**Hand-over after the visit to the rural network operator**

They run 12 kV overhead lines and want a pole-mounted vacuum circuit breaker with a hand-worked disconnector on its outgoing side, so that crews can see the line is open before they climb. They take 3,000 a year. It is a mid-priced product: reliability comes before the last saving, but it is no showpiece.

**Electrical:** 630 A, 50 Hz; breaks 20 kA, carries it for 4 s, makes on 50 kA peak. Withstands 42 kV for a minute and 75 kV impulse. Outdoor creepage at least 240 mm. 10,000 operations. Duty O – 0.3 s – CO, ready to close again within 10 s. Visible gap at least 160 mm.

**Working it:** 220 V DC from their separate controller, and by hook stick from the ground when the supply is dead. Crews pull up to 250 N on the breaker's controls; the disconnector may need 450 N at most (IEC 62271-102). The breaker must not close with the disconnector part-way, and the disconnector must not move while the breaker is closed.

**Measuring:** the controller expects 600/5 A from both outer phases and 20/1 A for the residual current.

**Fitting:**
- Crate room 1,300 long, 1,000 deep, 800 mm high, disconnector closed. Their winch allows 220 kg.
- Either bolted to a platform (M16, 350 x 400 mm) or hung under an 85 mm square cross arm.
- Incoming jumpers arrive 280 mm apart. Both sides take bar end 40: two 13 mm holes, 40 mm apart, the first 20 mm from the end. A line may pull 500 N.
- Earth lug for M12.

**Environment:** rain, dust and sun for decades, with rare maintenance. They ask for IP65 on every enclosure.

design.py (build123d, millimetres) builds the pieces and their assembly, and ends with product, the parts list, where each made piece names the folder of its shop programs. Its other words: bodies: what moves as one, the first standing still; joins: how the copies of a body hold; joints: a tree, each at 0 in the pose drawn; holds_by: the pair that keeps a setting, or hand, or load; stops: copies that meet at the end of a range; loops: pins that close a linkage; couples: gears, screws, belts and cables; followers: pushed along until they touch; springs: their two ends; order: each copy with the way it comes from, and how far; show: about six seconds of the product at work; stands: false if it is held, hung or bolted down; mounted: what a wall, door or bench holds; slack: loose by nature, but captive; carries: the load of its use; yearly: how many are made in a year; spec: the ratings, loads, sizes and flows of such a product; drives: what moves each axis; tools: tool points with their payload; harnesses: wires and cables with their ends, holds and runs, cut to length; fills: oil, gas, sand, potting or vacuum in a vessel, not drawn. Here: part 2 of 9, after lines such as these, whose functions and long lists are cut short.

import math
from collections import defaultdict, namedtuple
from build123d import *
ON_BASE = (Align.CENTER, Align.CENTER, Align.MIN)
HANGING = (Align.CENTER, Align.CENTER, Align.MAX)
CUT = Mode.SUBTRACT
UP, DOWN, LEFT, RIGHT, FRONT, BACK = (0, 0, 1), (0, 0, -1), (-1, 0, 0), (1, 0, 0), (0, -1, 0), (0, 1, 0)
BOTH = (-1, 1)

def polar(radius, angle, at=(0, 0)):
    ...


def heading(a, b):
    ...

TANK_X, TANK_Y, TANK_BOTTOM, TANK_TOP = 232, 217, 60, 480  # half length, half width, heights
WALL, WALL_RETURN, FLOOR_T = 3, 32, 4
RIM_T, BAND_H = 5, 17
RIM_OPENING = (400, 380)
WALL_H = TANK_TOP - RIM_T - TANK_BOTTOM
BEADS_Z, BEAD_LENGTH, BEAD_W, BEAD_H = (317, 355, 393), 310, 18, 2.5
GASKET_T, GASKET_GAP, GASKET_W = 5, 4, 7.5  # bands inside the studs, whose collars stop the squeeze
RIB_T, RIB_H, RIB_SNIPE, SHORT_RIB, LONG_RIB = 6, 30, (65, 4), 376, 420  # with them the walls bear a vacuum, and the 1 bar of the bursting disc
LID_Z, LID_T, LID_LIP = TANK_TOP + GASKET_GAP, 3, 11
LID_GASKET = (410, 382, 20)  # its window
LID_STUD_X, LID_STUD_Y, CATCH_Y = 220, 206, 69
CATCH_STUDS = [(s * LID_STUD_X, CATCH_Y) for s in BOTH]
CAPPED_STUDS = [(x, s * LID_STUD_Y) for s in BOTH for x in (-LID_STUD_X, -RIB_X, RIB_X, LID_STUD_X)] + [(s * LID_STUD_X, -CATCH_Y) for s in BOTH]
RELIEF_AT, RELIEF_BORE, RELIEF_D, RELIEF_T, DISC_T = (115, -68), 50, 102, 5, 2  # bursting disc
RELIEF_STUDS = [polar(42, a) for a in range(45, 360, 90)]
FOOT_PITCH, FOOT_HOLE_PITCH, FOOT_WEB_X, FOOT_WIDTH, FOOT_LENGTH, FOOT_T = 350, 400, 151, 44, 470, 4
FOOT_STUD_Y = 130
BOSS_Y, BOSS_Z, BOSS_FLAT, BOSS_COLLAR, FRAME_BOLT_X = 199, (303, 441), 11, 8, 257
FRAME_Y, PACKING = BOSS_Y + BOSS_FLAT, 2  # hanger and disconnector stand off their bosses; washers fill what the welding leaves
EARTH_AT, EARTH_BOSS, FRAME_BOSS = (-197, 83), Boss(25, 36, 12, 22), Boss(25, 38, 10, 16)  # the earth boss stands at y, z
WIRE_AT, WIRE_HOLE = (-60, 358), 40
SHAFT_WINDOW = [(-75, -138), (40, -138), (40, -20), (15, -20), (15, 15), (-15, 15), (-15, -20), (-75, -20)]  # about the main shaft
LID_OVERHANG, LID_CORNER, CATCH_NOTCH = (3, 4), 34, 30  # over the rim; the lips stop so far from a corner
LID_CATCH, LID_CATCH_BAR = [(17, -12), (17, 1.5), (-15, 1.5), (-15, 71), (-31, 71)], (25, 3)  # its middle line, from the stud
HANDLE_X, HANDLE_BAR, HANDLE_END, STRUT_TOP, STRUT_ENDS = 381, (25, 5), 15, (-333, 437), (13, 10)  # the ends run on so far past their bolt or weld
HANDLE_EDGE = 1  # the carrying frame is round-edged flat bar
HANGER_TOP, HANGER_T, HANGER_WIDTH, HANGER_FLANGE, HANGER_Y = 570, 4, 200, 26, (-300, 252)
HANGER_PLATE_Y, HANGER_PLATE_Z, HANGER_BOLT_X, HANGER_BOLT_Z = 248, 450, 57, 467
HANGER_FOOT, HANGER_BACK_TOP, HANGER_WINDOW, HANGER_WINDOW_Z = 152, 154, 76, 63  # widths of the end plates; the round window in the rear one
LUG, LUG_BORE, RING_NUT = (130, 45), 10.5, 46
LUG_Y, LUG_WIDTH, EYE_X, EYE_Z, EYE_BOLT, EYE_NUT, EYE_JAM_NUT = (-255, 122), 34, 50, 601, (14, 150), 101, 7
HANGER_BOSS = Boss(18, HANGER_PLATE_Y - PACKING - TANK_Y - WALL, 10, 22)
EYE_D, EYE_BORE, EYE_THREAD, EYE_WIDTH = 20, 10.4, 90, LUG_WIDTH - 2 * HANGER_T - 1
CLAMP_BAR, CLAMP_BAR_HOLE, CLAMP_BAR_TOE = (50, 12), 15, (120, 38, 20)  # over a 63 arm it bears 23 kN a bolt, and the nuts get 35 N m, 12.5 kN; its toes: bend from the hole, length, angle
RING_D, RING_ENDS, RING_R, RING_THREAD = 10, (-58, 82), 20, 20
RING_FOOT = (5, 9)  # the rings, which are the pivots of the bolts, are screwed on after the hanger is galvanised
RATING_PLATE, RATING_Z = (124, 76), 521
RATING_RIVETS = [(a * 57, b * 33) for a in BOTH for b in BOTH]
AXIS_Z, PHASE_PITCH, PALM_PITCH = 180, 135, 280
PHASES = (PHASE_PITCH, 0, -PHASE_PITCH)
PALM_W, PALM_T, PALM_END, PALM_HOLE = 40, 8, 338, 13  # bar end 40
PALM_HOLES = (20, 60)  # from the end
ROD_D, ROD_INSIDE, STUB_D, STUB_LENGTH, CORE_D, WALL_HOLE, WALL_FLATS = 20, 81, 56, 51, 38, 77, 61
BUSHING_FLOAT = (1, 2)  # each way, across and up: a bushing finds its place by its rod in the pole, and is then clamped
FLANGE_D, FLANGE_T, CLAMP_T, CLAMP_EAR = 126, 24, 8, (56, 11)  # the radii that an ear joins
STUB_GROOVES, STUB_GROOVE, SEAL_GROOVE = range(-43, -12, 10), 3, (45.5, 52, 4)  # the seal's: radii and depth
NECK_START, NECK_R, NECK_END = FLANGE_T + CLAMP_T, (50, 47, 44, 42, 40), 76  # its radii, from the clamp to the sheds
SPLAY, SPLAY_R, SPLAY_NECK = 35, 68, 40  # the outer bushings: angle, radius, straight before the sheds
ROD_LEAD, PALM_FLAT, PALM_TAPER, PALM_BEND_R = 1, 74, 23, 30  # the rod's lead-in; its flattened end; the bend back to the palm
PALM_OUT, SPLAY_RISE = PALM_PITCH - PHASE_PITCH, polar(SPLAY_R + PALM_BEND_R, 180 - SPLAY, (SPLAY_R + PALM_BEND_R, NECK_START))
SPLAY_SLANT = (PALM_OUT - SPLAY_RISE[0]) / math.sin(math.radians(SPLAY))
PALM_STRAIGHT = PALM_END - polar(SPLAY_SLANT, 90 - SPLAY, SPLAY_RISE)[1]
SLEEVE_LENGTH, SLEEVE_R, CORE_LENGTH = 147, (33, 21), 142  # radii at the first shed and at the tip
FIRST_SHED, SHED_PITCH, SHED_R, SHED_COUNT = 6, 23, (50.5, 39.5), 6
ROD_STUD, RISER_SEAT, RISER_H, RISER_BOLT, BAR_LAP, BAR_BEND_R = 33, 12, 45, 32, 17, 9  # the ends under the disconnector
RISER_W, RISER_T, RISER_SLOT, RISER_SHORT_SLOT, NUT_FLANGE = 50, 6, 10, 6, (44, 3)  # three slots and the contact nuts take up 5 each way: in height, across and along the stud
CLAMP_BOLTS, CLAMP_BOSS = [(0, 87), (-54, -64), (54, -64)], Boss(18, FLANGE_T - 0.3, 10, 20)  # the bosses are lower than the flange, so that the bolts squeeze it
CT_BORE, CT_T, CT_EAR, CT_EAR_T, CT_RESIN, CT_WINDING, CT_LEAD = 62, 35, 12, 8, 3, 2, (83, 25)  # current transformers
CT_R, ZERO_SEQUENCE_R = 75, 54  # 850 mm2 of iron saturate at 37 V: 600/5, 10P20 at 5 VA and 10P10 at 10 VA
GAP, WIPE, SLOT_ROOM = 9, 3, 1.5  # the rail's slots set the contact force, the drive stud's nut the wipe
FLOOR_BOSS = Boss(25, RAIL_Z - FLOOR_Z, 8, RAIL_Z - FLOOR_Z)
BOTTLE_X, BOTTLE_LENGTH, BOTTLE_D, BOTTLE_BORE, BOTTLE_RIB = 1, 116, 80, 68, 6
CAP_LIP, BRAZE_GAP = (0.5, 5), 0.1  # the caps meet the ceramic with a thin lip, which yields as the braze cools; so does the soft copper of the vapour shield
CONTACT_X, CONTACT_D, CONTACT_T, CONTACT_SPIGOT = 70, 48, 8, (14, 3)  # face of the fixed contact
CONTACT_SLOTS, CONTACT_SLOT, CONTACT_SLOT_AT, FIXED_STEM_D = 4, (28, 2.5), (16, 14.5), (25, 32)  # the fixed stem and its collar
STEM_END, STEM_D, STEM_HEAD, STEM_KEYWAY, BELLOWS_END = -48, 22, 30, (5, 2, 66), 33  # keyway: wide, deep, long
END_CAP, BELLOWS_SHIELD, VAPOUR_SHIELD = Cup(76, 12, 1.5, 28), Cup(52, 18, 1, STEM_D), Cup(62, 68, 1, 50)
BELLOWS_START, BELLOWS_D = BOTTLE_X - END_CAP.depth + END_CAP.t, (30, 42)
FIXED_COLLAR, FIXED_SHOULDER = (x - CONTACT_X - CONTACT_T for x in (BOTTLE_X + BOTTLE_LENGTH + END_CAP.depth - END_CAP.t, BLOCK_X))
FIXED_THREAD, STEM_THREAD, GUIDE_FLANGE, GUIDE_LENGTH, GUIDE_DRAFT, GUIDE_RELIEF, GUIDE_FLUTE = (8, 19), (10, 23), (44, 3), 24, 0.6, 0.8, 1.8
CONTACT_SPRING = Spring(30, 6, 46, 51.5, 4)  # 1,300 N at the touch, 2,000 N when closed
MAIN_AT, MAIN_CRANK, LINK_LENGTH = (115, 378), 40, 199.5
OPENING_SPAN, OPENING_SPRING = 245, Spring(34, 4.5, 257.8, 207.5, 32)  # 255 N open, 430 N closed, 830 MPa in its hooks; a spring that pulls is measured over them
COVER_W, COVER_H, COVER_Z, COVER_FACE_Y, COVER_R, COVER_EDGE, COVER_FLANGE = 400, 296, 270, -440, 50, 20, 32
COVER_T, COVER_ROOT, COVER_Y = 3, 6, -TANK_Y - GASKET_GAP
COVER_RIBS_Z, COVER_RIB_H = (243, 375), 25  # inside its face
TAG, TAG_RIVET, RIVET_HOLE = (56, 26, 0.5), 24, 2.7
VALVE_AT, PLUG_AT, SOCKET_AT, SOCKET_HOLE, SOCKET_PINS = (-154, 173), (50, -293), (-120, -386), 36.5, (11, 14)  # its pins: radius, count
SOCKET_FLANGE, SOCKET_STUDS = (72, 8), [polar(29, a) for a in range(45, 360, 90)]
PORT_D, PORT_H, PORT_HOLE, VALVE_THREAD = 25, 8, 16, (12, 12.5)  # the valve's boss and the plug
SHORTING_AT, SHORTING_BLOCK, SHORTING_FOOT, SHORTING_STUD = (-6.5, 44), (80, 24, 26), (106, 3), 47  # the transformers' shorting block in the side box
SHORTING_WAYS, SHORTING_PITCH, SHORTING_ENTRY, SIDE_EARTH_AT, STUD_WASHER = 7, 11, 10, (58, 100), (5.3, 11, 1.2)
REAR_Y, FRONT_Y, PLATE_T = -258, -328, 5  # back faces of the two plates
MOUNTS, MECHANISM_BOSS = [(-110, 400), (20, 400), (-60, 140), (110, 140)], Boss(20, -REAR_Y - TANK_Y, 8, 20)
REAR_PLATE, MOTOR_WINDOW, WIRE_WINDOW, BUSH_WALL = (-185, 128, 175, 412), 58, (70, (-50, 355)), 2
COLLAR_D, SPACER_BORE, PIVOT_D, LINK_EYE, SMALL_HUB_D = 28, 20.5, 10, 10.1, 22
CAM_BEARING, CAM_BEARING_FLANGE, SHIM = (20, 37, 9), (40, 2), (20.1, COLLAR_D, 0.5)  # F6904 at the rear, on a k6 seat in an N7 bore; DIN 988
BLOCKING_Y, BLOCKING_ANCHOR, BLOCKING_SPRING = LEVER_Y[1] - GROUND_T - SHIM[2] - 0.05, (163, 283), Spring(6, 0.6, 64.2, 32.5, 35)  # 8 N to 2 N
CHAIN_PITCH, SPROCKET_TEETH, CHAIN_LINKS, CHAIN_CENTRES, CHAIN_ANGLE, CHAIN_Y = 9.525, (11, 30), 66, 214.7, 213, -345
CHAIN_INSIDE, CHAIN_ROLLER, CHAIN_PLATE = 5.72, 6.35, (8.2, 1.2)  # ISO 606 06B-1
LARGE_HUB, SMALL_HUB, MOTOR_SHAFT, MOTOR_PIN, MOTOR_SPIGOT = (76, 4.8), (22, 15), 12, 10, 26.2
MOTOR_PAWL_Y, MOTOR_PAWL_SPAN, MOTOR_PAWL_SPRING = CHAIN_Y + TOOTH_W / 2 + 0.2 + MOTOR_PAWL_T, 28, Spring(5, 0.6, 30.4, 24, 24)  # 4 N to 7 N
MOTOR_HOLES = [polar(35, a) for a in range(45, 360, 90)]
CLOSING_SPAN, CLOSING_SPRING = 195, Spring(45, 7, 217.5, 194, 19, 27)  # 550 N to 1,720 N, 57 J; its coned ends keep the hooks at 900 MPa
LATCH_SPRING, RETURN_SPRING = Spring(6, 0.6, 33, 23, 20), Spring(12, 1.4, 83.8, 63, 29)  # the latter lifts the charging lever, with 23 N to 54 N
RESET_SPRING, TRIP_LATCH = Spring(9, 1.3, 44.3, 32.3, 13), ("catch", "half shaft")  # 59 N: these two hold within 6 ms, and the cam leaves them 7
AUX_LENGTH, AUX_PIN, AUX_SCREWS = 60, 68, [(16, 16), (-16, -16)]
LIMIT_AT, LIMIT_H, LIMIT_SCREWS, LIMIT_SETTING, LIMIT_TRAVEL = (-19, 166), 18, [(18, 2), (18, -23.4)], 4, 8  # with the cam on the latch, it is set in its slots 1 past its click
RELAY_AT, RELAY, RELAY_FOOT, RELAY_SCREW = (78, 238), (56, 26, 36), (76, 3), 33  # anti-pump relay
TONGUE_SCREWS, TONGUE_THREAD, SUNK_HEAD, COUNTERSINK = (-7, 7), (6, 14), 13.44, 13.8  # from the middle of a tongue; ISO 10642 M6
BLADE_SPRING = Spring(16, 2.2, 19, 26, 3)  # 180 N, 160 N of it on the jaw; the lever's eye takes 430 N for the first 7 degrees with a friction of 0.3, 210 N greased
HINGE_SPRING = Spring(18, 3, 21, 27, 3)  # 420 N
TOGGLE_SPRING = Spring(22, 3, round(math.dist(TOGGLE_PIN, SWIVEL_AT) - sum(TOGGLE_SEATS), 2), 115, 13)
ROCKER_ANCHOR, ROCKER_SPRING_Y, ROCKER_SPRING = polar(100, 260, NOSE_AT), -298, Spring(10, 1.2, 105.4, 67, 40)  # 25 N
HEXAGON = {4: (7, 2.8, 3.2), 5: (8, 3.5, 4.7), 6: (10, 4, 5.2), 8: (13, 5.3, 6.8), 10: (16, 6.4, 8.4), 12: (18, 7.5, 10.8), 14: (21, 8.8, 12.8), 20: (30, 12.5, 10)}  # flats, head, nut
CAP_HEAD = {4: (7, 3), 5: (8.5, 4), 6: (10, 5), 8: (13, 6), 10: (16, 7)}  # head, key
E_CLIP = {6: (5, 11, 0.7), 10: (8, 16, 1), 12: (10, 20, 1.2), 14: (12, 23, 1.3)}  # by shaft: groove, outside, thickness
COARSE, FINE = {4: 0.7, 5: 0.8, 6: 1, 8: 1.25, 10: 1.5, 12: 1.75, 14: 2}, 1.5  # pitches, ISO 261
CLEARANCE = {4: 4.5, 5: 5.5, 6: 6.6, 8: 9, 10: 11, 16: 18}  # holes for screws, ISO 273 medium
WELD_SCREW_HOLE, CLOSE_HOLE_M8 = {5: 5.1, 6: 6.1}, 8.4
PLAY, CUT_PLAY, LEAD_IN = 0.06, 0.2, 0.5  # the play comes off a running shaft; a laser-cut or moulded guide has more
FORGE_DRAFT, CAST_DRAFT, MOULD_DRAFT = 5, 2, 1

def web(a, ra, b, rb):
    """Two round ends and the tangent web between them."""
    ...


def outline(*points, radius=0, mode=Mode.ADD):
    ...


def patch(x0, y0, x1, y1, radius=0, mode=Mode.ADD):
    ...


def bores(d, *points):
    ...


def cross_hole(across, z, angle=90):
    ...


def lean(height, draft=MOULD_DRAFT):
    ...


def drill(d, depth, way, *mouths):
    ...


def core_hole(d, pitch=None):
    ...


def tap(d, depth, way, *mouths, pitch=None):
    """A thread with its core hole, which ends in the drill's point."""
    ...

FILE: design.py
def half_section(*points, radii=None, chamfers=None):
    """The (r, z) section of a round piece; radii and chamfers break the corners that they name."""
    with BuildSketch(Plane.XZ, mode=Mode.PRIVATE) as section:
        outline(*points)
        for feature, sizes in ((fillet, radii), (chamfer, chamfers)):
            for corner, size in (sizes or {}).items():
                feature(section.vertices().sort_by_distance((*corner, 0))[0], size)
    return section.sketch


def stepped(start, *steps, bore=0, lead=(0, 0)):
    """The section of a shaft: (diameter, up to z) in turn; lead: the chamfers of its two ends."""
    points, z = [(bore / 2, start)], start
    for d, end in steps:
        points += [(d / 2, z), (d / 2, end)]
        z = end
    return half_section(*points, (bore / 2, z), chamfers={corner: size for corner, size in zip((points[1], points[-1]), lead) if size})


def relief(d):
    """Diameter and width of the undercut behind an outside thread, DIN 76 B."""
    return round(d - 1.55 * COARSE[d], 1), round(2.5 * COARSE[d], 1)


def undercut(d, shoulder, way):
    revolve(stepped(shoulder, (d, shoulder + way * relief(d)[1]), bore=relief(d)[0]), Axis.Z, mode=CUT)


def clip_seat(d, z):
    """The groove of an E-clip, DIN 6799: diameter, from, to."""
    return E_CLIP[d][0], z, z + E_CLIP[d][2] + 0.1


def clip_groove(d, z):
    root, start, end = clip_seat(d, z)
    revolve(stepped(start, (d + 2, end), bore=root), Axis.Z, mode=CUT)


def bent(points, t, plane, radius=None):
    """The section of bent sheet, from its middle line; the inside radius is the thickness unless given."""
    with BuildSketch(plane, mode=Mode.PRIVATE) as section:
        with BuildLine():
            FilletPolyline(*points, radius=(radius or t) + t / 2)
        trace(line_width=t)
    return section.sketch


def shed_section(bore, start, sheds, end, rim=3, root=12, blend=4):
    """A sleeve with sheds (z, radius, trunk radius) between the points start and end."""
    points, radii = list(start), {}
    for z, radius, trunk in sheds:
        foot, tips, heel = [(trunk, z - root / 2)] * (z > root / 2), [(radius, z - rim / 2), (radius, z + rim / 2)], [(trunk, z + root / 2)]
        points += foot + tips + heel
        radii |= dict.fromkeys(tips, 0.45 * rim) | dict.fromkeys(foot + heel, blend)
    return half_section((bore / 2, 0), *points, *end, radii=radii)


# Standard and bought parts
def hexagon(d, height):
    flats = HEXAGON[d][0]
    with BuildSketch(mode=Mode.PRIVATE) as six:
        RegularPolygon(flats / 2, 6, major_radius=False)
    extrude(six.sketch, height)
    edge = 0.06 * flats
    revolve(half_section((0, 0), (0.49 * flats, 0), (0.59 * flats, edge), (0.59 * flats, height - edge), (0.49 * flats, height), (0, height)), Axis.Z, mode=Mode.INTERSECT)


def make_bolt(d, length):
    with BuildPart() as bolt:
        hexagon(d, HEXAGON[d][1])
        Cylinder(d / 2, length, align=HANGING)
    return bolt.part


def make_screw(d, length, high=None):
    (head, key), high = CAP_HEAD[d], high or d
    with BuildPart() as screw:
        revolve(stepped(-length, (d, 0), (head, high)), Axis.Z)
        with BuildSketch(Plane.XY.offset(high)):
            RegularPolygon(key / 2, 6, major_radius=False)
        extrude(amount=-0.55 * high, mode=CUT)
    return screw.part


def make_sunk_screw(d, length):
    with BuildPart() as screw:
        revolve(half_section((0, 0), (SUNK_HEAD / 2, 0), (d / 2, (d - SUNK_HEAD) / 2), (d / 2, -length), (0, -length)), Axis.Z)
        with BuildSketch():
            RegularPolygon(d / 3, 6, major_radius=False)
        extrude(amount=-0.4 * d, mode=CUT)
    return screw.part


def make_nut(d, height=None):
    with BuildPart() as nut:
        hexagon(d, height or HEXAGON[d][2])
        Hole(d / 2)
    return nut.part


def make_contact_nut():
    with BuildPart() as nut:
        hexagon(ROD_D, HEXAGON[ROD_D][2])
        revolve(stepped(0, NUT_FLANGE), Axis.Z)
        Hole(ROD_D / 2)
    return nut.part


def make_lock_nut(d):
    with BuildPart() as nut:
        hexagon(d, HEXAGON[d][2])
        Cylinder(0.46 * HEXAGON[d][0], 1.15 * d, align=ON_BASE)
        Hole(d / 2)
    return nut.part


def make_dome_nut(d):
    dome = 0.76 * d
    with BuildPart() as nut:
        hexagon(d, 0.8 * d)
        revolve(half_section((0, 0), (dome, 0), (dome, 2 * d), (0, 2 * d), radii={(dome, 2 * d): dome - 0.3}), Axis.Z)
        drill(d, 1.2 * d, UP, (0, 0, 0))
    return nut.part


def make_ring(bore, outside, length):
    """A washer, spacer, bearing ring, insert or contact band."""
    with BuildPart() as ring:
        Cylinder(outside / 2, length, align=ON_BASE)
        Hole(bore / 2)
    return ring.part


def make_spring(spring):
    """The coils are drawn as a tube; one that pulls has a hook at each end, drawn as far as the middle of its wire. The last coils narrow to a smaller hook."""
    mean, half = spring.outside - spring.wire, spring.wire / 2
    hook = (spring.hook or mean) * (spring.free < spring.fitted)
    middle = [(hook / 2, hook), (mean / 2, hook + 2 * spring.wire)] if spring.hook else [(mean / 2, hook)]
    middle += [(r, spring.fitted - z) for r, z in reversed(middle)]
    with BuildPart() as coils:
        revolve(half_section(*[(r + half, z) for r, z in middle], *[(r - half, z) for r, z in reversed(middle)]), Axis.Z)
        if hook:
            with BuildLine(Plane.XZ, mode=Mode.PRIVATE) as path:
                Line((hook / 2, hook), (hook / 2, hook / 2))
                CenterArc((0, hook / 2), hook / 2, 0, -200)
            with BuildSketch(Plane((hook / 2, 0, hook)), mode=Mode.PRIVATE) as wire:
                Circle(0.49 * spring.wire)
            bend = sweep(wire.sketch, path.line, mode=Mode.PRIVATE)
            with Locations(Pos(), Pos(Z=spring.fitted) * Rot(X=180)):
                add(bend)
            Cylinder(spring.outside, spring.fitted, align=ON_BASE, mode=Mode.INTERSECT)
    return coils.part


def make_contact_spring():
    return make_spring(CONTACT_SPRING)


def make_opening_spring():
    return make_spring(OPENING_SPRING)


def make_closing_spring():
    return make_spring(CLOSING_SPRING)


def make_latch_spring():
    return make_spring(LATCH_SPRING)


def make_reset_spring():
    return make_spring(RESET_SPRING)


def make_return_spring():
    return make_spring(RETURN_SPRING)


def make_toggle_spring():
    return make_spring(TOGGLE_SPRING)


def make_blade_spring():
    return make_spring(BLADE_SPRING)


def make_hinge_spring():
    return make_spring(HINGE_SPRING)


def make_motor_pawl_spring():
    return make_spring(MOTOR_PAWL_SPRING)


def make_blocking_spring():
    return make_spring(BLOCKING_SPRING)


def make_rocker_spring():
    return make_spring(ROCKER_SPRING)


def make_weld_screw(d, length):
    with BuildPart() as screw:
        revolve(stepped(-length, (d, 0), (2 * d + 2, 2)), Axis.Z)
    return screw.part


def make_stud(d, length, collar=0):
    with BuildPart() as stud:
        Cylinder(d / 2, length, align=ON_BASE)
        chamfer(stud.edges().sort_by(Axis.Z)[-1], 0.6)
        if collar:
            Cylinder(d / 2 + 2, collar, align=ON_BASE)
    return stud.part


def make_pin(d, length):
    with BuildPart() as pin:
        Cylinder(d / 2, length, align=ON_BASE)
        chamfer(pin.edges().filter_by(GeomType.CIRCLE), d / 10)
    return pin.part


def make_spring_pin(d, length):
    with BuildPart() as pin:
        revolve(stepped(0, (d, length), bore=0.6 * d, lead=(d / 10, d / 10)), Axis.Z)
    return pin.part


def make_anchor_pin(d, length):
    """The spring's hook lies in its neck, at z = 0."""
    with BuildPart() as pin:
        revolve(stepped(d / 2 + 2 - length, (d, d / 2 + 2), lead=(d / 10, d / 10)), Axis.Z)
        Torus(d / 2, 0.2 * d, mode=CUT)
    return pin.part


def make_flanged_ring():
    (_, outside, wide), (flange, t) = CAM_BEARING, CAM_BEARING_FLANGE
    with BuildPart() as ring:
        revolve(stepped(0, (flange, t), (outside, wide), bore=COLLAR_D + 0.6), Axis.Z)
    return ring.part


def make_clevis_pin(d, grip):
    with BuildPart() as pin:
        revolve(stepped(-0.3 * d, (1.5 * d, 0), (d - PLAY, grip + 2.5)), Axis.Z)
        clip_groove(d, grip)
    return pin.part


def make_clip(d):
    groove, outside, t = E_CLIP[d]
    with BuildPart() as clip:
        with BuildSketch():
            Circle(outside / 2)
            bores(groove)
            patch(0, -0.42 * groove, outside, 0.42 * groove, mode=CUT)
        extrude(amount=t)
    return clip.part


def make_rivet(grip):
    with BuildPart() as rivet:
        revolve(half_section((0, 1.5), (2.2, 1.5), (2.2, 0), (1.25, 0), (1.25, -grip), (2.2, -grip), (2.2, -grip - 1.5), (0, -grip - 1.5),
                             radii={(2.2, 1.5): 1.4, (2.2, -grip - 1.5): 1.4}), Axis.Z)
    return rivet.part


def make_o_ring(bore, cord):
    with BuildPart() as ring:
        Torus((bore + cord) / 2, cord / 2)
    return ring.part


def make_bush(bore, length=7):
    with BuildPart() as bush:
        revolve(stepped(-1.8, (bore + 9, 0), (bore + 2 * BUSH_WALL, length - 0.2), bore=bore), Axis.Z)
    return bush.part


def make_nut_cap():
    with BuildPart() as cap:
        revolve(half_section((0, 0), (10.5, 0), (10.5, 7), (12.5, 9), (12.5, 27), (0, 27), radii={(12.5, 27): 9, (12.5, 9): 2}), Axis.Z)
        with BuildSketch():
            RegularPolygon(HEXAGON[10][0] / 2, 6, major_radius=False)
        extrude(amount=20, mode=CUT)
    return cap.part


def make_cable_gland():
    with BuildPart() as gland:
        hexagon(20, 5)
        revolve(half_section((0, -15), (10, -15), (10, 2), (13, 2), (13, 21), (0, 21), radii={(13, 21): 6}), Axis.Z)
        drill(10, 32, UP, (0, 0, -15))
        drill(10, 3, DOWN, (0, 0, 21))
    return gland.part


def make_socket():
    with BuildPart() as socket:
        revolve(stepped(-14, (36, 0), SOCKET_FLANGE, (38, 14), (44, 33)), Axis.Z)
        drill(CLEARANCE[5], SOCKET_FLANGE[1], UP, *[(*at, 0) for at in SOCKET_STUDS])
        drill(34, 17, DOWN, (0, 0, 33))
        drill(4, 8, UP, *[(*polar(23, a), 14) for a in range(0, 360, 20)])
        with Locations((0, 0, 16)), PolarLocations(*SOCKET_PINS):
            Cylinder(0.8, 10, align=ON_BASE)
    return socket.part


def make_screw_plug():
    with BuildPart() as plug:
        revolve(stepped(-10, (VALVE_THREAD[0], 0), (18, 7), lead=(0, 1)), Axis.Z)
        with BuildSketch(Plane.XY.offset(7)):
            RegularPolygon(4, 6, major_radius=False)
        extrude(amount=-6, mode=CUT)
    return plug.part


def make_desiccant():
    with BuildPart() as can:
        Cylinder(60, 40, align=ON_BASE)
        fillet(can.edges().sort_by(Axis.Z)[-1], 5)
        Hole(CLEARANCE[6] / 2)
        drill(24, 34, DOWN, (0, 0, 40))
    return can.part


def make_motor():
    with BuildPart() as motor:
        with BuildSketch():
            RectangleRounded(60, 60, 5)
        extrude(amount=-45)
        revolve(stepped(-105, (54, -45), (26, 4)), Axis.Z)
        drill(12, 24, DOWN, (0, 0, 4))
        drill(5, 12, DOWN, *[(*at, 0) for at in MOTOR_HOLES])
    return motor.part


def make_motor_shaft():
    with BuildPart() as shaft:
        revolve(stepped(-19.9, (12 - PLAY, 5), (12, 32)), Axis.Z)
        drill(4, 12, BACK, (0, -6, FRONT_Y - CHAIN_Y + MOTOR_PIN))
    return shaft.part


def make_buffer_rod():
    with BuildPart() as rod:
        revolve(stepped(-40, (8 - PLAY, 0), (16, 4)), Axis.Z)
    return rod.part


def make_buffer():
    with BuildPart() as buffer:
        Cylinder(10, 70, align=HANGING)
        drill(8, 44, DOWN, (0, 0, 0))
    return buffer.part


def make_auxiliary_switch():
    with BuildPart() as switch:
        with BuildSketch():
            RectangleRounded(42, 42, 4)
            bores(22)
            bores(CLEARANCE[4], *AUX_SCREWS)
        extrude(amount=AUX_LENGTH)
        drill(26, 4, UP, (0, 0, 0))
    return switch.part


def make_auxiliary_rotor():
    with BuildPart() as rotor:
        revolve(stepped(5, (21.9, AUX_PIN + 5), bore=14), Axis.Z)
        cross_hole(SMALL_HUB_D, AUX_PIN)
    return rotor.part


def make_tie_mount():
    """The tie passes under its bridge, the wires lie along it."""
    with BuildPart() as mount:
        extrude(bent([(-18, 0.5), (-7, 0.5), (-5, 5.5), (5, 5.5), (7, 0.5), (18, 0.5)], 1, Plane.XZ), 5, both=True)
    return mount.part


def make_grommet():
    r = WIRE_HOLE / 2
    with BuildPart() as grommet:
        revolve(half_section((r - 4, -3), (r + 4, -3), (r + 4, 0), (r, 0), (r, WALL), (r + 4, WALL), (r + 4, WALL + 3), (r - 4, WALL + 3), radii={(r - 4, -3): 2, (r - 4, WALL + 3): 2}), Axis.Z)
    return grommet.part


def make_limit_switch():
    with BuildPart() as switch:
        with BuildSketch():
            patch(0, -36, 24, 12, radius=2)
            bores(CLEARANCE[4], *LIMIT_SCREWS)
        extrude(amount=LIMIT_H)
        drill(5, 7 + LIMIT_TRAVEL, RIGHT, (0, 0, LIMIT_H / 2))
    return switch.part


def make_relay():
    with BuildPart() as relay:
        Box(*RELAY, align=ON_BASE)
        Box(RELAY_FOOT[0], RELAY[1], RELAY_FOOT[1], align=ON_BASE)
        drill(CLEARANCE[4], RELAY_FOOT[1], UP, *[(s * RELAY_SCREW, 0, 0) for s in BOTH])
    return relay.part


def make_shorting_block():
    """Screws in its earthed bar short any way before the controller's cable is lifted; those of the three S2 ways stay in."""
    with BuildPart() as block:
        Box(*SHORTING_BLOCK, align=ON_BASE)
        Box(SHORTING_FOOT[0], SHORTING_BLOCK[1], SHORTING_FOOT[1], align=ON_BASE)
        with Locations((0, 0, SHORTING_BLOCK[2])), GridLocations(SHORTING_PITCH, 0, SHORTING_WAYS, 1):
            Cylinder(3.5, 3, align=ON_BASE)
        drill(CLEARANCE[5], SHORTING_FOOT[1], UP, *[(s * SHORTING_STUD, 0, 0) for s in BOTH])
    return block.part


def pitch_radius(teeth):
    return CHAIN_PITCH / 2 / math.sin(math.pi / teeth)


def make_chain():
    """Inner and outer plates round both sprockets, with the rollers of the free runs; the large sprocket is at the origin."""
    small, large = map(pitch_radius, SPROCKET_TEETH)
    with BuildSketch() as pitch_line:
        web((0, 0), large, (CHAIN_CENTRES, 0), small)
    pins = [tuple(pitch_line.wire() @ (k / CHAIN_LINKS))[:2] for k in range(CHAIN_LINKS)]
    links, (high, t) = list(zip(pins, pins[1:] + pins[:1])), CHAIN_PLATE
    with BuildPart() as chain:
        for outer in (0, 1):
            with BuildSketch(*[Plane.XY.offset(s * (CHAIN_INSIDE / 2 + (outer + 0.5) * t) - t / 2) for s in BOTH]):
                with Locations(*[Pos(a) * Rot(Z=heading(a, b)) * Pos(X=CHAIN_PITCH / 2) for a, b in links[outer::2]]):
                    SlotCenterToCenter(CHAIN_PITCH, high - outer)
            extrude(amount=t)
        with Locations(*[at for at in pins if math.hypot(*at) > large + high and math.dist(at, (CHAIN_CENTRES, 0)) > small + high]):
            Cylinder(CHAIN_ROLLER / 2, CHAIN_INSIDE)
    return chain.part


# Tank
def clamp_bolts(y):
    """Round the bushing at y; the middle clamp stands on its point."""
    return [(y + a, b if y else -b) for a, b in CLAMP_BOLTS]


def wall_opening(plane, play=(0, 0)):
    """Its two upright flats keep a bushing from turning."""
    with BuildSketch(plane, mode=Mode.PRIVATE) as opening:
        Circle(WALL_HOLE / 2 - play[1])
        Rectangle(WALL_FLATS - 2 * play[0], WALL_HOLE, mode=Mode.INTERSECT)
    return opening.sketch


def side_form(less):
    """What lies behind the face of a tank side, less so much all over: the two returns and the three beads."""
    with BuildPart(mode=Mode.PRIVATE) as form:
        with BuildSketch(Plane.XZ) as section:
            patch(less - TANK_Y, -WALL_RETURN, TANK_Y - less, -less)
            fillet(section.vertices().group_by(Axis.Y)[-1], 2 * WALL - less)
        extrude(amount=WALL_H, dir=BACK)
        with BuildSketch(Plane.XY.offset(-less)):
            with Locations(*[(0, z - TANK_BOTTOM) for z in BEADS_Z]):
                SlotOverall(BEAD_LENGTH - 2 * less / WALL, BEAD_W - 2 * less / WALL)
        extrude(amount=BEAD_H, taper=55)
    return form.part


def make_tank_side():
    with BuildPart() as side:
        add(side_form(0))
        add(side_form(WALL), mode=CUT)
        for y in PHASES:
            extrude(wall_opening(Plane((y, AXIS_Z - TANK_BOTTOM, 0))), -WALL, mode=CUT)
    return side.part


def make_tank_back():
    with BuildPart() as back:
        with BuildSketch():
            patch(WALL_RETURN - TANK_X, 0, TANK_X - WALL_RETURN, WALL_H)
        extrude(amount=WALL)
    return back.part


def make_tank_front():
    with BuildPart() as wall:
        add(make_tank_back())
        with BuildSketch():  # the main shaft, the wires and the gas pass here
            with Locations((MAIN_AT[0], MAIN_AT[1] - TANK_BOTTOM)):
                outline(*SHAFT_WINDOW, radius=6)
        extrude(amount=WALL, mode=CUT)
        drill(WIRE_HOLE, WALL, UP, (WIRE_AT[0], WIRE_AT[1] - TANK_BOTTOM, 0))
    return wall.part


def make_tank_floor():
    with BuildPart() as floor:
        with BuildSketch():
            RectangleRounded(2 * (TANK_X - WALL), 2 * (TANK_Y - WALL), WALL)
        extrude(amount=FLOOR_T)
    return floor.part


def rib(length):
    """A flat bar on edge, welded on along y = 0; its ends are sniped."""
    end, (run, toe) = length / 2, RIB_SNIPE
    with BuildPart() as bar:
        with BuildSketch():
            outline((-end, 0), (end, 0), (end, toe), (end - run, RIB_H), (run - end, RIB_H), (-end, toe))
        extrude(amount=RIB_T / 2, both=True)
    return bar.part


def make_short_rib():
    return rib(SHORT_RIB)


def make_long_rib():
    return rib(LONG_RIB)


def make_cover_rib():
    end = (COVER_W - 3 * COVER_T) / 2
    with BuildPart() as bar:
        with BuildSketch() as flat:
            patch(-end, 0, end, COVER_RIB_H)
            fillet(flat.vertices().group_by(Axis.Y)[0], COVER_EDGE - COVER_T)
        extrude(amount=RIB_T / 2, both=True)
    return bar.part


def make_rim():
    with BuildPart() as rim:
        with BuildSketch():
            RectangleRounded(2 * (TANK_X + WALL), 2 * (TANK_Y + WALL), 3 * WALL)
            RectangleRounded(*RIM_OPENING, 6, mode=CUT)
        extrude(amount=RIM_T)
    return rim.part


def make_rim_band():
    x, y = TANK_X + WALL / 2, TANK_Y + WALL / 2
    with BuildPart() as band:
        extrude(bent([(0, -y), (x, -y), (x, y), (0, y)], WALL, Plane.XY, 2 * WALL), BAND_H, dir=UP)
    return band.part


def make_boss(size, through=False):
    """Welded on by the end at z = 0; the wall shuts a core hole that goes through."""
    with BuildPart() as boss:
        revolve(stepped(0, (size.d, size.length), bore=through * core_hole(size.thread), lead=(0, 0.5)), Axis.Z)
        tap(size.thread, size.depth, DOWN, (0, 0, size.length))
    return boss.part


def make_clamp_boss():
    return make_boss(CLAMP_BOSS, True)


def make_hanger_boss():
    return make_boss(HANGER_BOSS, True)


def make_earth_boss():
    return make_boss(EARTH_BOSS)


def make_floor_boss():
    return make_boss(FLOOR_BOSS)


def make_mechanism_boss():
    return make_boss(MECHANISM_BOSS)


def make_frame_boss():
    d, length, thread, depth = FRAME_BOSS
    with BuildPart() as boss:
        Cylinder(d / 2, length, align=ON_BASE)
        with Locations((BOSS_FLAT + d / 2, 0, BOSS_COLLAR)):
            Box(d, d, length, align=ON_BASE, mode=CUT)
        tap(thread, depth, LEFT, (BOSS_FLAT, 0, FRAME_BOLT_X - TANK_X))
    return boss.part


def make_foot():
    hole_x, t = FOOT_PITCH / 2 - FOOT_WEB_X, FOOT_T / 2
    with BuildPart() as foot:
        extrude(bent([(FOOT_WIDTH, t), (t, t), (t, TANK_BOTTOM - t), (FOOT_WIDTH, TANK_BOTTOM - t)], FOOT_T, Plane.XZ), FOOT_LENGTH / 2, both=True)
        drill(CLEARANCE[16], FOOT_T, UP, *[(hole_x, s * FOOT_HOLE_PITCH / 2, 0) for s in BOTH])
        drill(CLEARANCE[10], FOOT_T, DOWN, *[(hole_x, s * FOOT_STUD_Y, TANK_BOTTOM) for s in BOTH])
    return foot.part


def make_lid():
    x, y, t = TANK_X + WALL + LID_OVERHANG[0], TANK_Y + WALL + LID_OVERHANG[1], LID_T / 2
    with BuildPart() as lid:
        with BuildSketch():
            RectangleRounded(2 * (x - 2 * LID_T), 2 * (y - 2 * LID_T), 6)
        extrude(amount=LID_T)
        extrude(bent([(t - x, LID_LIP), (t - x, t), (x - t, t), (x - t, LID_LIP)], LID_T, Plane.XZ), y - LID_CORNER, both=True)
        extrude(bent([(t - y, LID_LIP), (t - y, t), (y - t, t), (y - t, LID_LIP)], LID_T, Plane.YZ), x - LID_CORNER, both=True)
        with Locations(*[(s * x, CATCH_Y) for s in BOTH]):
            Box(4 * LID_T, CATCH_NOTCH, 3 * LID_LIP, mode=CUT)
        with Locations(*CATCH_STUDS, *CAPPED_STUDS):
            Hole(CLEARANCE[10] / 2)
        with Locations(RELIEF_AT):
            Hole(RELIEF_BORE / 2)
            with Locations(*RELIEF_STUDS):
                Hole(WELD_SCREW_HOLE[6] / 2)
    return lid.part


def gasket_outside(window):
    return window[0] + 2 * GASKET_W, window[1] + 2 * GASKET_W, window[2] + GASKET_W


def frame_gasket(window):
    with BuildPart() as gasket:
        with BuildSketch():
            RectangleRounded(*gasket_outside(window))
            RectangleRounded(*window, mode=CUT)
        extrude(amount=GASKET_T)
    return gasket.part


def make_lid_gasket():
    return frame_gasket(LID_GASKET)


def make_lid_catch():
    wide, t = LID_CATCH_BAR
    with BuildPart() as catch:
        extrude(bent(LID_CATCH, t, Plane.XZ), wide / 2, both=True)
        drill(CLEARANCE[10], t, UP, (0, 0, 0))
    return catch.part


def make_relief_ring():
    with BuildPart() as ring:
        with BuildSketch():
            Circle(RELIEF_D / 2)
            bores(RELIEF_BORE)
            bores(CLEARANCE[6], *RELIEF_STUDS)
        extrude(amount=RELIEF_T)
    return ring.part


def make_bursting_disc():
    with BuildPart() as disc:
        revolve(half_section((0, 5.5), (12, 4.5), (24, 0), (RELIEF_D / 2, 0), (RELIEF_D / 2, DISC_T), (23, DISC_T), (12, 5), (0, 6)), Axis.Z)
        with Locations(*RELIEF_STUDS):
            Hole(CLEARANCE[6] / 2)
    return disc.part


def make_carrying_frame():
    width, t = HANDLE_BAR
    x, y = FRAME_BOLT_X - HANDLE_X + t / 2, FRAME_Y + t / 2
    with BuildPart() as frame:
        extrude(bent([(HANDLE_END, -y), (x, -y), (x, y), (HANDLE_END, y)], t, Plane.XY), width / 2, both=True)
        fillet(frame.faces().filter_by(Plane.XY).edges().filter_by_position(Axis.X, 2 * x, 0), HANDLE_EDGE)
        drill(CLEARANCE[10], 4 * y, BACK, (0, -2 * y, 0))
    return frame.part


def make_strut():
    (wide, t), span = HANDLE_BAR, math.floor(math.dist(STRUT_TOP, (-FRAME_BOLT_X, BOSS_Z[0])))
    with BuildPart() as strut:
        with BuildSketch():
            patch(-STRUT_ENDS[0], -wide / 2, span + STRUT_ENDS[1], wide / 2, radius=3)
            bores(CLEARANCE[10])
        extrude(amount=t / 2, both=True)
    return strut.part


def make_strut_spacer():
    return make_ring(CLEARANCE[10], 22, HANDLE_BAR[1])


# Hanger
def make_hanger_channel():
    x, t = (HANGER_WIDTH - HANGER_T) / 2, HANGER_T / 2
    with BuildPart() as channel:
        extrude(bent([(-x, -HANGER_FLANGE), (-x, -t), (x, -t), (x, -HANGER_FLANGE)], HANGER_T, Plane.XZ.offset(-HANGER_Y[0])), HANGER_Y[1] - HANGER_Y[0], dir=BACK)
        drill(CLEARANCE[6], HANGER_T, DOWN, *[(s * EYE_X, y - math.copysign(RING_ENDS[1], y), 0) for y in LUG_Y for s in BOTH])
    return channel.part


def make_hanger_plate(top=HANGER_WIDTH / 2 - HANGER_T):
    """Its shoulders lie inside the channel."""
    high, shoulder = HANGER_TOP - HANGER_T - HANGER_PLATE_Z, 5
    with BuildPart() as plate:
        with BuildSketch():
            half = [(HANGER_FOOT / 2, 0), (top, high + HANGER_T - HANGER_FLANGE), (top, high - shoulder), (top - shoulder, high)]
            outline(*half, *[(-x, z) for x, z in reversed(half)])
            bores(CLEARANCE[10], *[(s * HANGER_BOLT_X, HANGER_BOLT_Z - HANGER_PLATE_Z) for s in BOTH])
        extrude(amount=HANGER_T)
    return plate.part


def make_hanger_front():
    with BuildPart() as plate:
        add(make_hanger_plate())
        with Locations((0, RATING_Z - HANGER_PLATE_Z)), Locations(*RATING_RIVETS):
            Hole(RIVET_HOLE / 2)
    return plate.part


def make_hanger_back():
    with BuildPart() as plate:
        add(make_hanger_plate(HANGER_BACK_TOP / 2))
        with Locations((0, HANGER_WINDOW_Z)):
            Hole(HANGER_WINDOW / 2)
    return plate.part


def make_hanger_lug():
    with BuildPart() as lug:
        with BuildSketch() as flat:
            patch(-LUG[0] / 2, 0, LUG[0] / 2, LUG[1])
            fillet(flat.vertices().group_by(Axis.Y)[-1], 10)
            bores(LUG_BORE, *[(s * EYE_X, EYE_Z - HANGER_TOP) for s in BOTH])
        extrude(amount=HANGER_T / 2, both=True)
    return lug.part


def make_lifting_ring():
    tip, leg = RING_ENDS
    with BuildPart() as ring:
        with BuildLine(Plane.XZ) as path:
            FilletPolyline((tip, 0), (leg, 0), (leg, HANGER_TOP - EYE_Z), radius=RING_R)
        with BuildSketch(Plane.YZ.offset(tip)):
            Circle(RING_D / 2)
        sweep(path=path.line)
        tap(*RING_FOOT, UP, (leg, 0, HANGER_TOP - EYE_Z))
    return ring.part


def hanger_forging(d, length):
    """A swing bolt; its parting runs along the eye, so all ends are drafted toward x."""
    with BuildPart() as forging:
        Cylinder(d / 2, length, align=ON_BASE)
        Cylinder(EYE_D / 2, EYE_WIDTH, rotation=(90, 0, 0))
        fillet(forging.edges(Select.NEW), 2)
        with BuildSketch(Plane.YZ, mode=Mode.PRIVATE) as parting:
            patch(-EYE_WIDTH / 2, -EYE_D, EYE_WIDTH / 2, length)
        extrude(parting.sketch, EYE_D, both=True, taper=FORGE_DRAFT, mode=Mode.INTERSECT)
    return forging.part


def make_hanger_bolt():
    d, length = EYE_BOLT
    with BuildPart() as bolt:
        add(hanger_forging(d, length))
        split(bisect_by=Plane.XY.offset(EYE_D), keep=Keep.BOTTOM)
        revolve(stepped(EYE_D, (d, length), lead=(0, 1.5)), Axis.Z)
        drill(EYE_BORE, LUG_WIDTH, BACK, (0, -LUG_WIDTH / 2, 0))
    return bolt.part


def make_clamp_bar():
    """It is swung over the cross arm; the other bolt swings into its fork, whose raised toes keep the washer."""
    (wide, t), (bend, toe, angle) = CLAMP_BAR, CLAMP_BAR_TOE
    with BuildPart() as bar:
        extrude(bent([(-wide / 2, t / 2), (bend, t / 2), polar(toe, angle, (bend, t / 2))], t, Plane.XZ), wide / 2, both=True)
        with BuildSketch():
            Circle(CLAMP_BAR_HOLE / 2)
            web((2 * EYE_X, 0), CLAMP_BAR_HOLE / 2, (bend + toe, 0), CLAMP_BAR_HOLE / 2)
        extrude(amount=toe, mode=CUT)
    return bar.part


def make_rating_plate():
    with BuildPart() as plate:
        with BuildSketch():
            RectangleRounded(*RATING_PLATE, 2)
            bores(RIVET_HOLE, *RATING_RIVETS)
        extrude(amount=TAG[2])
    return plate.part


# Bushings: z runs outward from the wall, the outer ones bend toward +x
def splay_plane(angle, beyond=0):
    x, z = polar(beyond, 90 - angle, polar(SPLAY_R, 180 - angle, (SPLAY_R, NECK_START)))
    return Plane(Location((x, 0, z), (0, angle, 0)))


def splayed_round(d, start, beyond, mode=Mode.ADD):
    with BuildLine(mode=Mode.PRIVATE) as path:
        Line((0, 0, start), splay_plane(0).origin)
        ThreePointArc(*[splay_plane(a).origin for a in (0, SPLAY / 2, SPLAY)])
        Line(splay_plane(SPLAY).origin, splay_plane(SPLAY, beyond).origin)
    with BuildSketch(Plane.XY.offset(start), mode=Mode.PRIVATE) as section:
        Circle(d / 2)
    sweep(section.sketch, path.line, mode=mode)


def bushing_root(*beyond):
    """Ribbed stub, pilot and flange with its seal groove."""
    r, (inner, outer, deep) = STUB_D / 2, SEAL_GROOVE
    ribs = [p for z in STUB_GROOVES for p in ((r, z - STUB_GROOVE), (r - STUB_GROOVE, z - 1), (r - STUB_GROOVE, z + 1), (r, z + STUB_GROOVE))]
    revolve(half_section((0, -STUB_LENGTH), (r, -STUB_LENGTH), *ribs, (r, 0), (inner, 0), (inner, deep), (outer, deep), (outer, 0), (FLANGE_D / 2, 0), (FLANGE_D / 2, FLANGE_T),
                         (NECK_R[0], FLANGE_T), (NECK_R[0], NECK_START), *beyond, radii={(FLANGE_D / 2, FLANGE_T): 2}), Axis.Z)
    extrude(wall_opening(Plane.XY, BUSHING_FLOAT), 0.5 - WALL)


def make_straight_bushing():
    tip = NECK_END + CORE_LENGTH
    with BuildPart() as body:
        bushing_root((NECK_R[-1], NECK_END), (CORE_D / 2, NECK_END), (CORE_D / 2, tip), (0, tip))
        Hole(ROD_D / 2)
    return body.part

def make_bent_bushing():
    with BuildPart() as body:
        bushing_root((0, NECK_START))
        for plane, radius in zip((splay_plane(0), splay_plane(SPLAY / 2), splay_plane(SPLAY), splay_plane(SPLAY, SPLAY_NECK / 2), splay_plane(SPLAY, SPLAY_NECK)), NECK_R):
            with BuildSketch(plane):
                Circle(radius)
        loft()
        with Locations(splay_plane(SPLAY, SPLAY_NECK)):
            Cylinder(CORE_D / 2, CORE_LENGTH, align=ON_BASE)
        splayed_round(ROD_D, -ROD_INSIDE, SPLAY_NECK + SLEEVE_LENGTH, CUT)
    return body.part


def make_bushing_sheds():
    step = (SHED_R[0] - SHED_R[1]) / (SHED_COUNT - 1)
    sheds = [(FIRST_SHED + k * SHED_PITCH, SHED_R[0] - k * step, SLEEVE_R[0] - k * step) for k in range(SHED_COUNT)]
    with BuildPart() as sleeve:
        revolve(shed_section(CORE_D, [(NECK_R[-1], 0)], sheds, [(SLEEVE_R[1], SLEEVE_LENGTH), (ROD_D / 2, SLEEVE_LENGTH), (ROD_D / 2, CORE_LENGTH), (CORE_D / 2, CORE_LENGTH)]), Axis.Z)
        fillet(sleeve.edges().filter_by(GeomType.CIRCLE).group_by(Axis.Z)[-1].sort_by(SortBy.RADIUS)[-1], 3)
    return sleeve.part


def palm(round_end, across):
    """The rod is flattened from round_end on."""
    flat = PALM_END - PALM_FLAT
    with BuildSketch(round_end, mode=Mode.PRIVATE) as rod:
        with BuildLine():
            for a in range(45, 360, 90):
                CenterArc((0, 0), ROD_D / 2, a, 90)
        make_face()
    with BuildSketch(Plane((across, 0, flat)), mode=Mode.PRIVATE) as bar:
        Rectangle(PALM_W, PALM_T)
    loft([rod.sketch, bar.sketch])
    extrude(bar.sketch, PALM_END - flat)
    drill(PALM_HOLE, PALM_T, BACK, *[(across, -PALM_T / 2, PALM_END - z) for z in PALM_HOLES])


def make_straight_conductor():
    bare = PALM_END - PALM_FLAT - PALM_TAPER
    with BuildPart() as rod:
        revolve(stepped(-ROD_INSIDE, (ROD_D, bare)), Axis.Z)
        chamfer(rod.edges().sort_by(Axis.Z)[0], ROD_LEAD)
        palm(Plane.XY.offset(bare), 0)
    return rod.part


def make_bent_conductor():
    bare = SPLAY_SLANT + PALM_BEND_R * math.radians(SPLAY) + PALM_STRAIGHT - PALM_FLAT - PALM_TAPER
    with BuildPart() as rod:
        splayed_round(ROD_D, -ROD_INSIDE, bare)
        chamfer(rod.edges().sort_by(Axis.Z)[0], ROD_LEAD)
        palm(splay_plane(SPLAY, bare), PALM_OUT)
    return rod.part


def make_straight_stud_conductor():
    """It ends in a stud M20, as a 630 A bushing to DIN 42530 does."""
    with BuildPart() as rod:
        revolve(stepped(-ROD_INSIDE, (ROD_D, NECK_END + SLEEVE_LENGTH + ROD_STUD), lead=(ROD_LEAD, ROD_LEAD)), Axis.Z)
    return rod.part


def make_bent_stud_conductor():
    with BuildPart() as rod:
        splayed_round(ROD_D, -ROD_INSIDE, SPLAY_NECK + SLEEVE_LENGTH + ROD_STUD)
        chamfer([end.edge() for end in rod.faces().filter_by(GeomType.PLANE)], ROD_LEAD)
    return rod.part


def make_riser():
    """From the stud, which lies along z, up to the disconnector. It is bolted flat to its terminal first, and then clamped where it lies on the stud."""
    leg, top, end = RISER_T / 2, RISER_H - RISER_T / 2, RISER_BOLT + BAR_LAP + 1
    with BuildPart() as riser:
        extrude(bent([(-RISER_W, leg), (top, leg), (top, end)], RISER_T, Plane.YZ, BAR_BEND_R), RISER_W / 2, both=True)
        with BuildSketch():
            web((0, -RISER_SLOT / 2), RISER_W / 2, (0, 2 * RISER_H), RISER_W / 2)
            SlotCenterToCenter(RISER_SLOT, ROD_D + 1, rotation=90, mode=CUT)
        extrude(amount=end, mode=Mode.INTERSECT)
        with BuildSketch(Plane((0, RISER_H, RISER_BOLT), x_dir=UP, z_dir=FRONT)):
            SlotCenterToCenter(RISER_SHORT_SLOT, PALM_HOLE)
        extrude(amount=RISER_T, mode=CUT)
    return riser.part


def make_bushing_clamp():
    with BuildPart() as clamp:
        with BuildSketch():
            Circle(FLANGE_D / 2)
            for at in CLAMP_BOLTS:
                web((0, 0), CLAMP_EAR[0], at, CLAMP_EAR[1])
            bores(2 * NECK_R[0] + 5)
            bores(CLEARANCE[10], *CLAMP_BOLTS)
        extrude(amount=CLAMP_T)
    return clamp.part


# Current transformers; span 0 is a ring, the zero-sequence one goes round all three phases
def transformer_radius(span):
    return ZERO_SEQUENCE_R if span else CT_R


def transformer_layer(span, depth, mode=Mode.ADD):
    with BuildSketch(Plane.XY.offset(depth), mode=Mode.PRIVATE) as ring:
        for radius, how in ((transformer_radius(span) - depth, Mode.ADD), (CT_BORE / 2 + depth, CUT)):
            SlotCenterToCenter(span, 2 * radius, mode=how) if span else Circle(radius, mode=how)
    extrude(ring.sketch, CT_T - 2 * depth, mode=mode)


def lead_way(span):
    """The secondary leads come out between the first turn and the last."""
    drill(5, CT_RESIN + 4, (*polar(-1, CT_LEAD[0]), 0), (*polar(transformer_radius(span) + 1, CT_LEAD[0]), CT_LEAD[1]))


def transformer_ears(span):
    return [(x, s * (transformer_radius(span) + CT_EAR)) for x in sorted({-span / 4, span / 4}) for s in BOTH]


def make_transformer_case(span=0):
    with BuildPart() as case:
        transformer_layer(span, 0)
        with BuildSketch():
            for x, y in transformer_ears(span):
                web((x, y), 9, (x, 0.68 * y), 12)
            bores(CLEARANCE[6], *transformer_ears(span))
        extrude(amount=CT_EAR_T)
        transformer_layer(span, CT_RESIN, CUT)
        lead_way(span)
    return case.part


def make_transformer_winding(span=0):
    with BuildPart() as winding:
        transformer_layer(span, CT_RESIN)
        transformer_layer(span, CT_RESIN + CT_WINDING, CUT)
        lead_way(span)
    return winding.part


def make_transformer_core(span=0):
    with BuildPart() as core:
        transformer_layer(span, CT_RESIN + CT_WINDING)
    return core.part


def make_zero_sequence_case():
    return make_transformer_case(2 * PHASE_PITCH)


def make_zero_sequence_winding():
    return make_transformer_winding(2 * PHASE_PITCH)


def make_zero_sequence_core():
    return make_transformer_core(2 * PHASE_PITCH)


# Vacuum interrupter; z runs toward the fixed end
def make_envelope(stock=0):
    """Its ends, and the rib that carries the vapour shield, are fired with stock for grinding."""
    bore, outside, rib, middle = BOTTLE_BORE / 2, BOTTLE_D / 2, (VAPOUR_SHIELD.d + BRAZE_GAP) / 2 - stock, BOTTLE_LENGTH / 2
    corners = [(bore, -stock), (outside, -stock), (outside, BOTTLE_LENGTH + stock), (bore, BOTTLE_LENGTH + stock)]
    with BuildPart() as envelope:
        revolve(half_section(*corners, (bore, middle + BOTTLE_RIB), (rib, middle + BOTTLE_RIB / 2 - stock), (rib, middle - BOTTLE_RIB / 2 + stock), (bore, middle - BOTTLE_RIB),
                             chamfers=dict.fromkeys(corners, 0.5 + stock)), Axis.Z)
    return envelope.part


def cup(size):
    d, depth, t, hole = size
    with BuildPart() as shell:
        revolve(bent([(hole / 2, t / 2), ((d - t) / 2, t / 2), ((d - t) / 2, depth)], t, Plane.XZ, 3 * t), Axis.Z)
    return shell.part


def make_end_cap():
    (lip, long), r, depth = CAP_LIP, END_CAP.d / 2, END_CAP.depth
    neck = r - END_CAP.t + lip
    with BuildPart() as cap:
        add(cup(END_CAP))
        revolve(half_section((neck, depth), (neck, depth - long), (r, depth - long - r + neck), (r, depth)), Axis.Z, mode=CUT)
    return cap.part


def make_bellows_shield():
    return cup(BELLOWS_SHIELD)


def make_vapour_shield():
    return cup(VAPOUR_SHIELD)


def make_bellows():
    return make_ring(*BELLOWS_D, BELLOWS_END - BELLOWS_START)


def contact_blank(stock=0):
    """The slots, which drive the arc round the rim, are pressed in."""
    with BuildPart() as blank:
        with BuildSketch(Plane.XY.offset(-stock)):
            Circle(CONTACT_D / 2 + stock)
            with PolarLocations(0, CONTACT_SLOTS), Locations(CONTACT_SLOT_AT):
                SlotOverall(*CONTACT_SLOT, mode=CUT)
        extrude(amount=CONTACT_T + 2 * stock)
    return blank.part


def make_contact():
    """Its face is at z = 0."""
    rim = [(CONTACT_D / 2, 0), (CONTACT_D / 2, CONTACT_T)]
    with BuildPart() as contact:
        add(contact_blank(1))
        revolve(half_section((0, 0), *rim, (0, CONTACT_T), radii=dict.fromkeys(rim, 2)), Axis.Z, mode=Mode.INTERSECT)
        drill(*CONTACT_SPIGOT, DOWN, (0, 0, CONTACT_T))
    return contact.part


def make_mirrored_contact():
    """Face to face, the slots of the pair lie over each other."""
    with BuildPart() as contact:
        add(mirror(make_contact(), Plane.XZ, mode=Mode.PRIVATE))
    return contact.part


def make_fixed_stem():
    """From the back of its contact."""
    spigot, deep = CONTACT_SPIGOT
    with BuildPart() as stem:
        revolve(stepped(-deep, (spigot - PLAY, 0), (FIXED_STEM_D[0], FIXED_COLLAR - 3), (FIXED_STEM_D[1], FIXED_COLLAR), (END_CAP.hole - PLAY, FIXED_SHOULDER),
                        lead=(LEAD_IN, LEAD_IN)), Axis.Z)
        tap(*FIXED_THREAD, DOWN, (0, 0, FIXED_SHOULDER))
    return stem.part


def make_moving_stem():
    """From its outer end; the guide's key runs in its keyway, so that the bellows can't be twisted."""
    (spigot, deep), (wide, sunk, long) = CONTACT_SPIGOT, STEM_KEYWAY
    collar, end = BELLOWS_END + BELLOWS_SHIELD.t - STEM_END, CONTACT_X - GAP - CONTACT_T - STEM_END
    with BuildPart() as stem:
        revolve(stepped(0, (STEM_D - 0.02, collar), (STEM_HEAD, end), (spigot - PLAY, end + deep), lead=(LEAD_IN, LEAD_IN)), Axis.Z)
        tap(*STEM_THREAD, UP, (0, 0, 0))
        with BuildSketch(Plane.ZX.offset(STEM_D / 2 - sunk)):
            SlotOverall(2 * long, wide)
        extrude(amount=sunk, mode=CUT)
    return stem.part


def guide_bore():
    t, (wide, sunk, _) = GUIDE_FLANGE[1], STEM_KEYWAY
    bore, key = (STEM_D + CUT_PLAY) / 2, (wide - CUT_PLAY) / 2
    with BuildPart() as hollow:
        with BuildSketch(Plane.XY.offset(-t)) as section:
            Circle(bore)
            patch(-key, bore - sunk, key, STEM_D, mode=CUT)
            for x in (s * (key + GUIDE_RELIEF) for s in BOTH):
                web((x, 0), GUIDE_RELIEF, (x, math.sqrt(bore**2 - key**2)), GUIDE_RELIEF)
        extrude(amount=GUIDE_LENGTH + t)
        draft(hollow.faces().group_by(Axis.Z)[1], Plane.XY.offset(GUIDE_LENGTH), GUIDE_DRAFT)
    return hollow.part


def make_stem_guide():
    """The radii at the roots of its flange and its key are sunk, clear of the end cap and the stem."""
    (flange, t), seat = GUIDE_FLANGE, (END_CAP.hole - 0.1) / 2
    groove = [(seat + k * GUIDE_RELIEF, -GUIDE_RELIEF) for k in (2, 0)]
    with BuildPart() as guide:
        revolve(half_section((0, -t), (flange / 2, -t), (flange / 2 - lean(t), 0), (seat + 4 * GUIDE_RELIEF, 0), *groove, (seat, END_CAP.t), (seat - lean(GUIDE_LENGTH), GUIDE_LENGTH), (0, GUIDE_LENGTH),
                             radii=dict.fromkeys(groove, GUIDE_RELIEF)), Axis.Z)
        add(guide_bore(), mode=CUT)
        with Locations((0, seat, 2 * END_CAP.t)):  # a flute behind the key keeps the wall even
            Cone(GUIDE_FLUTE, GUIDE_FLUTE + lean(GUIDE_LENGTH), GUIDE_LENGTH, rotation=(0, 0, 90), align=ON_BASE, mode=CUT)
    return guide.part
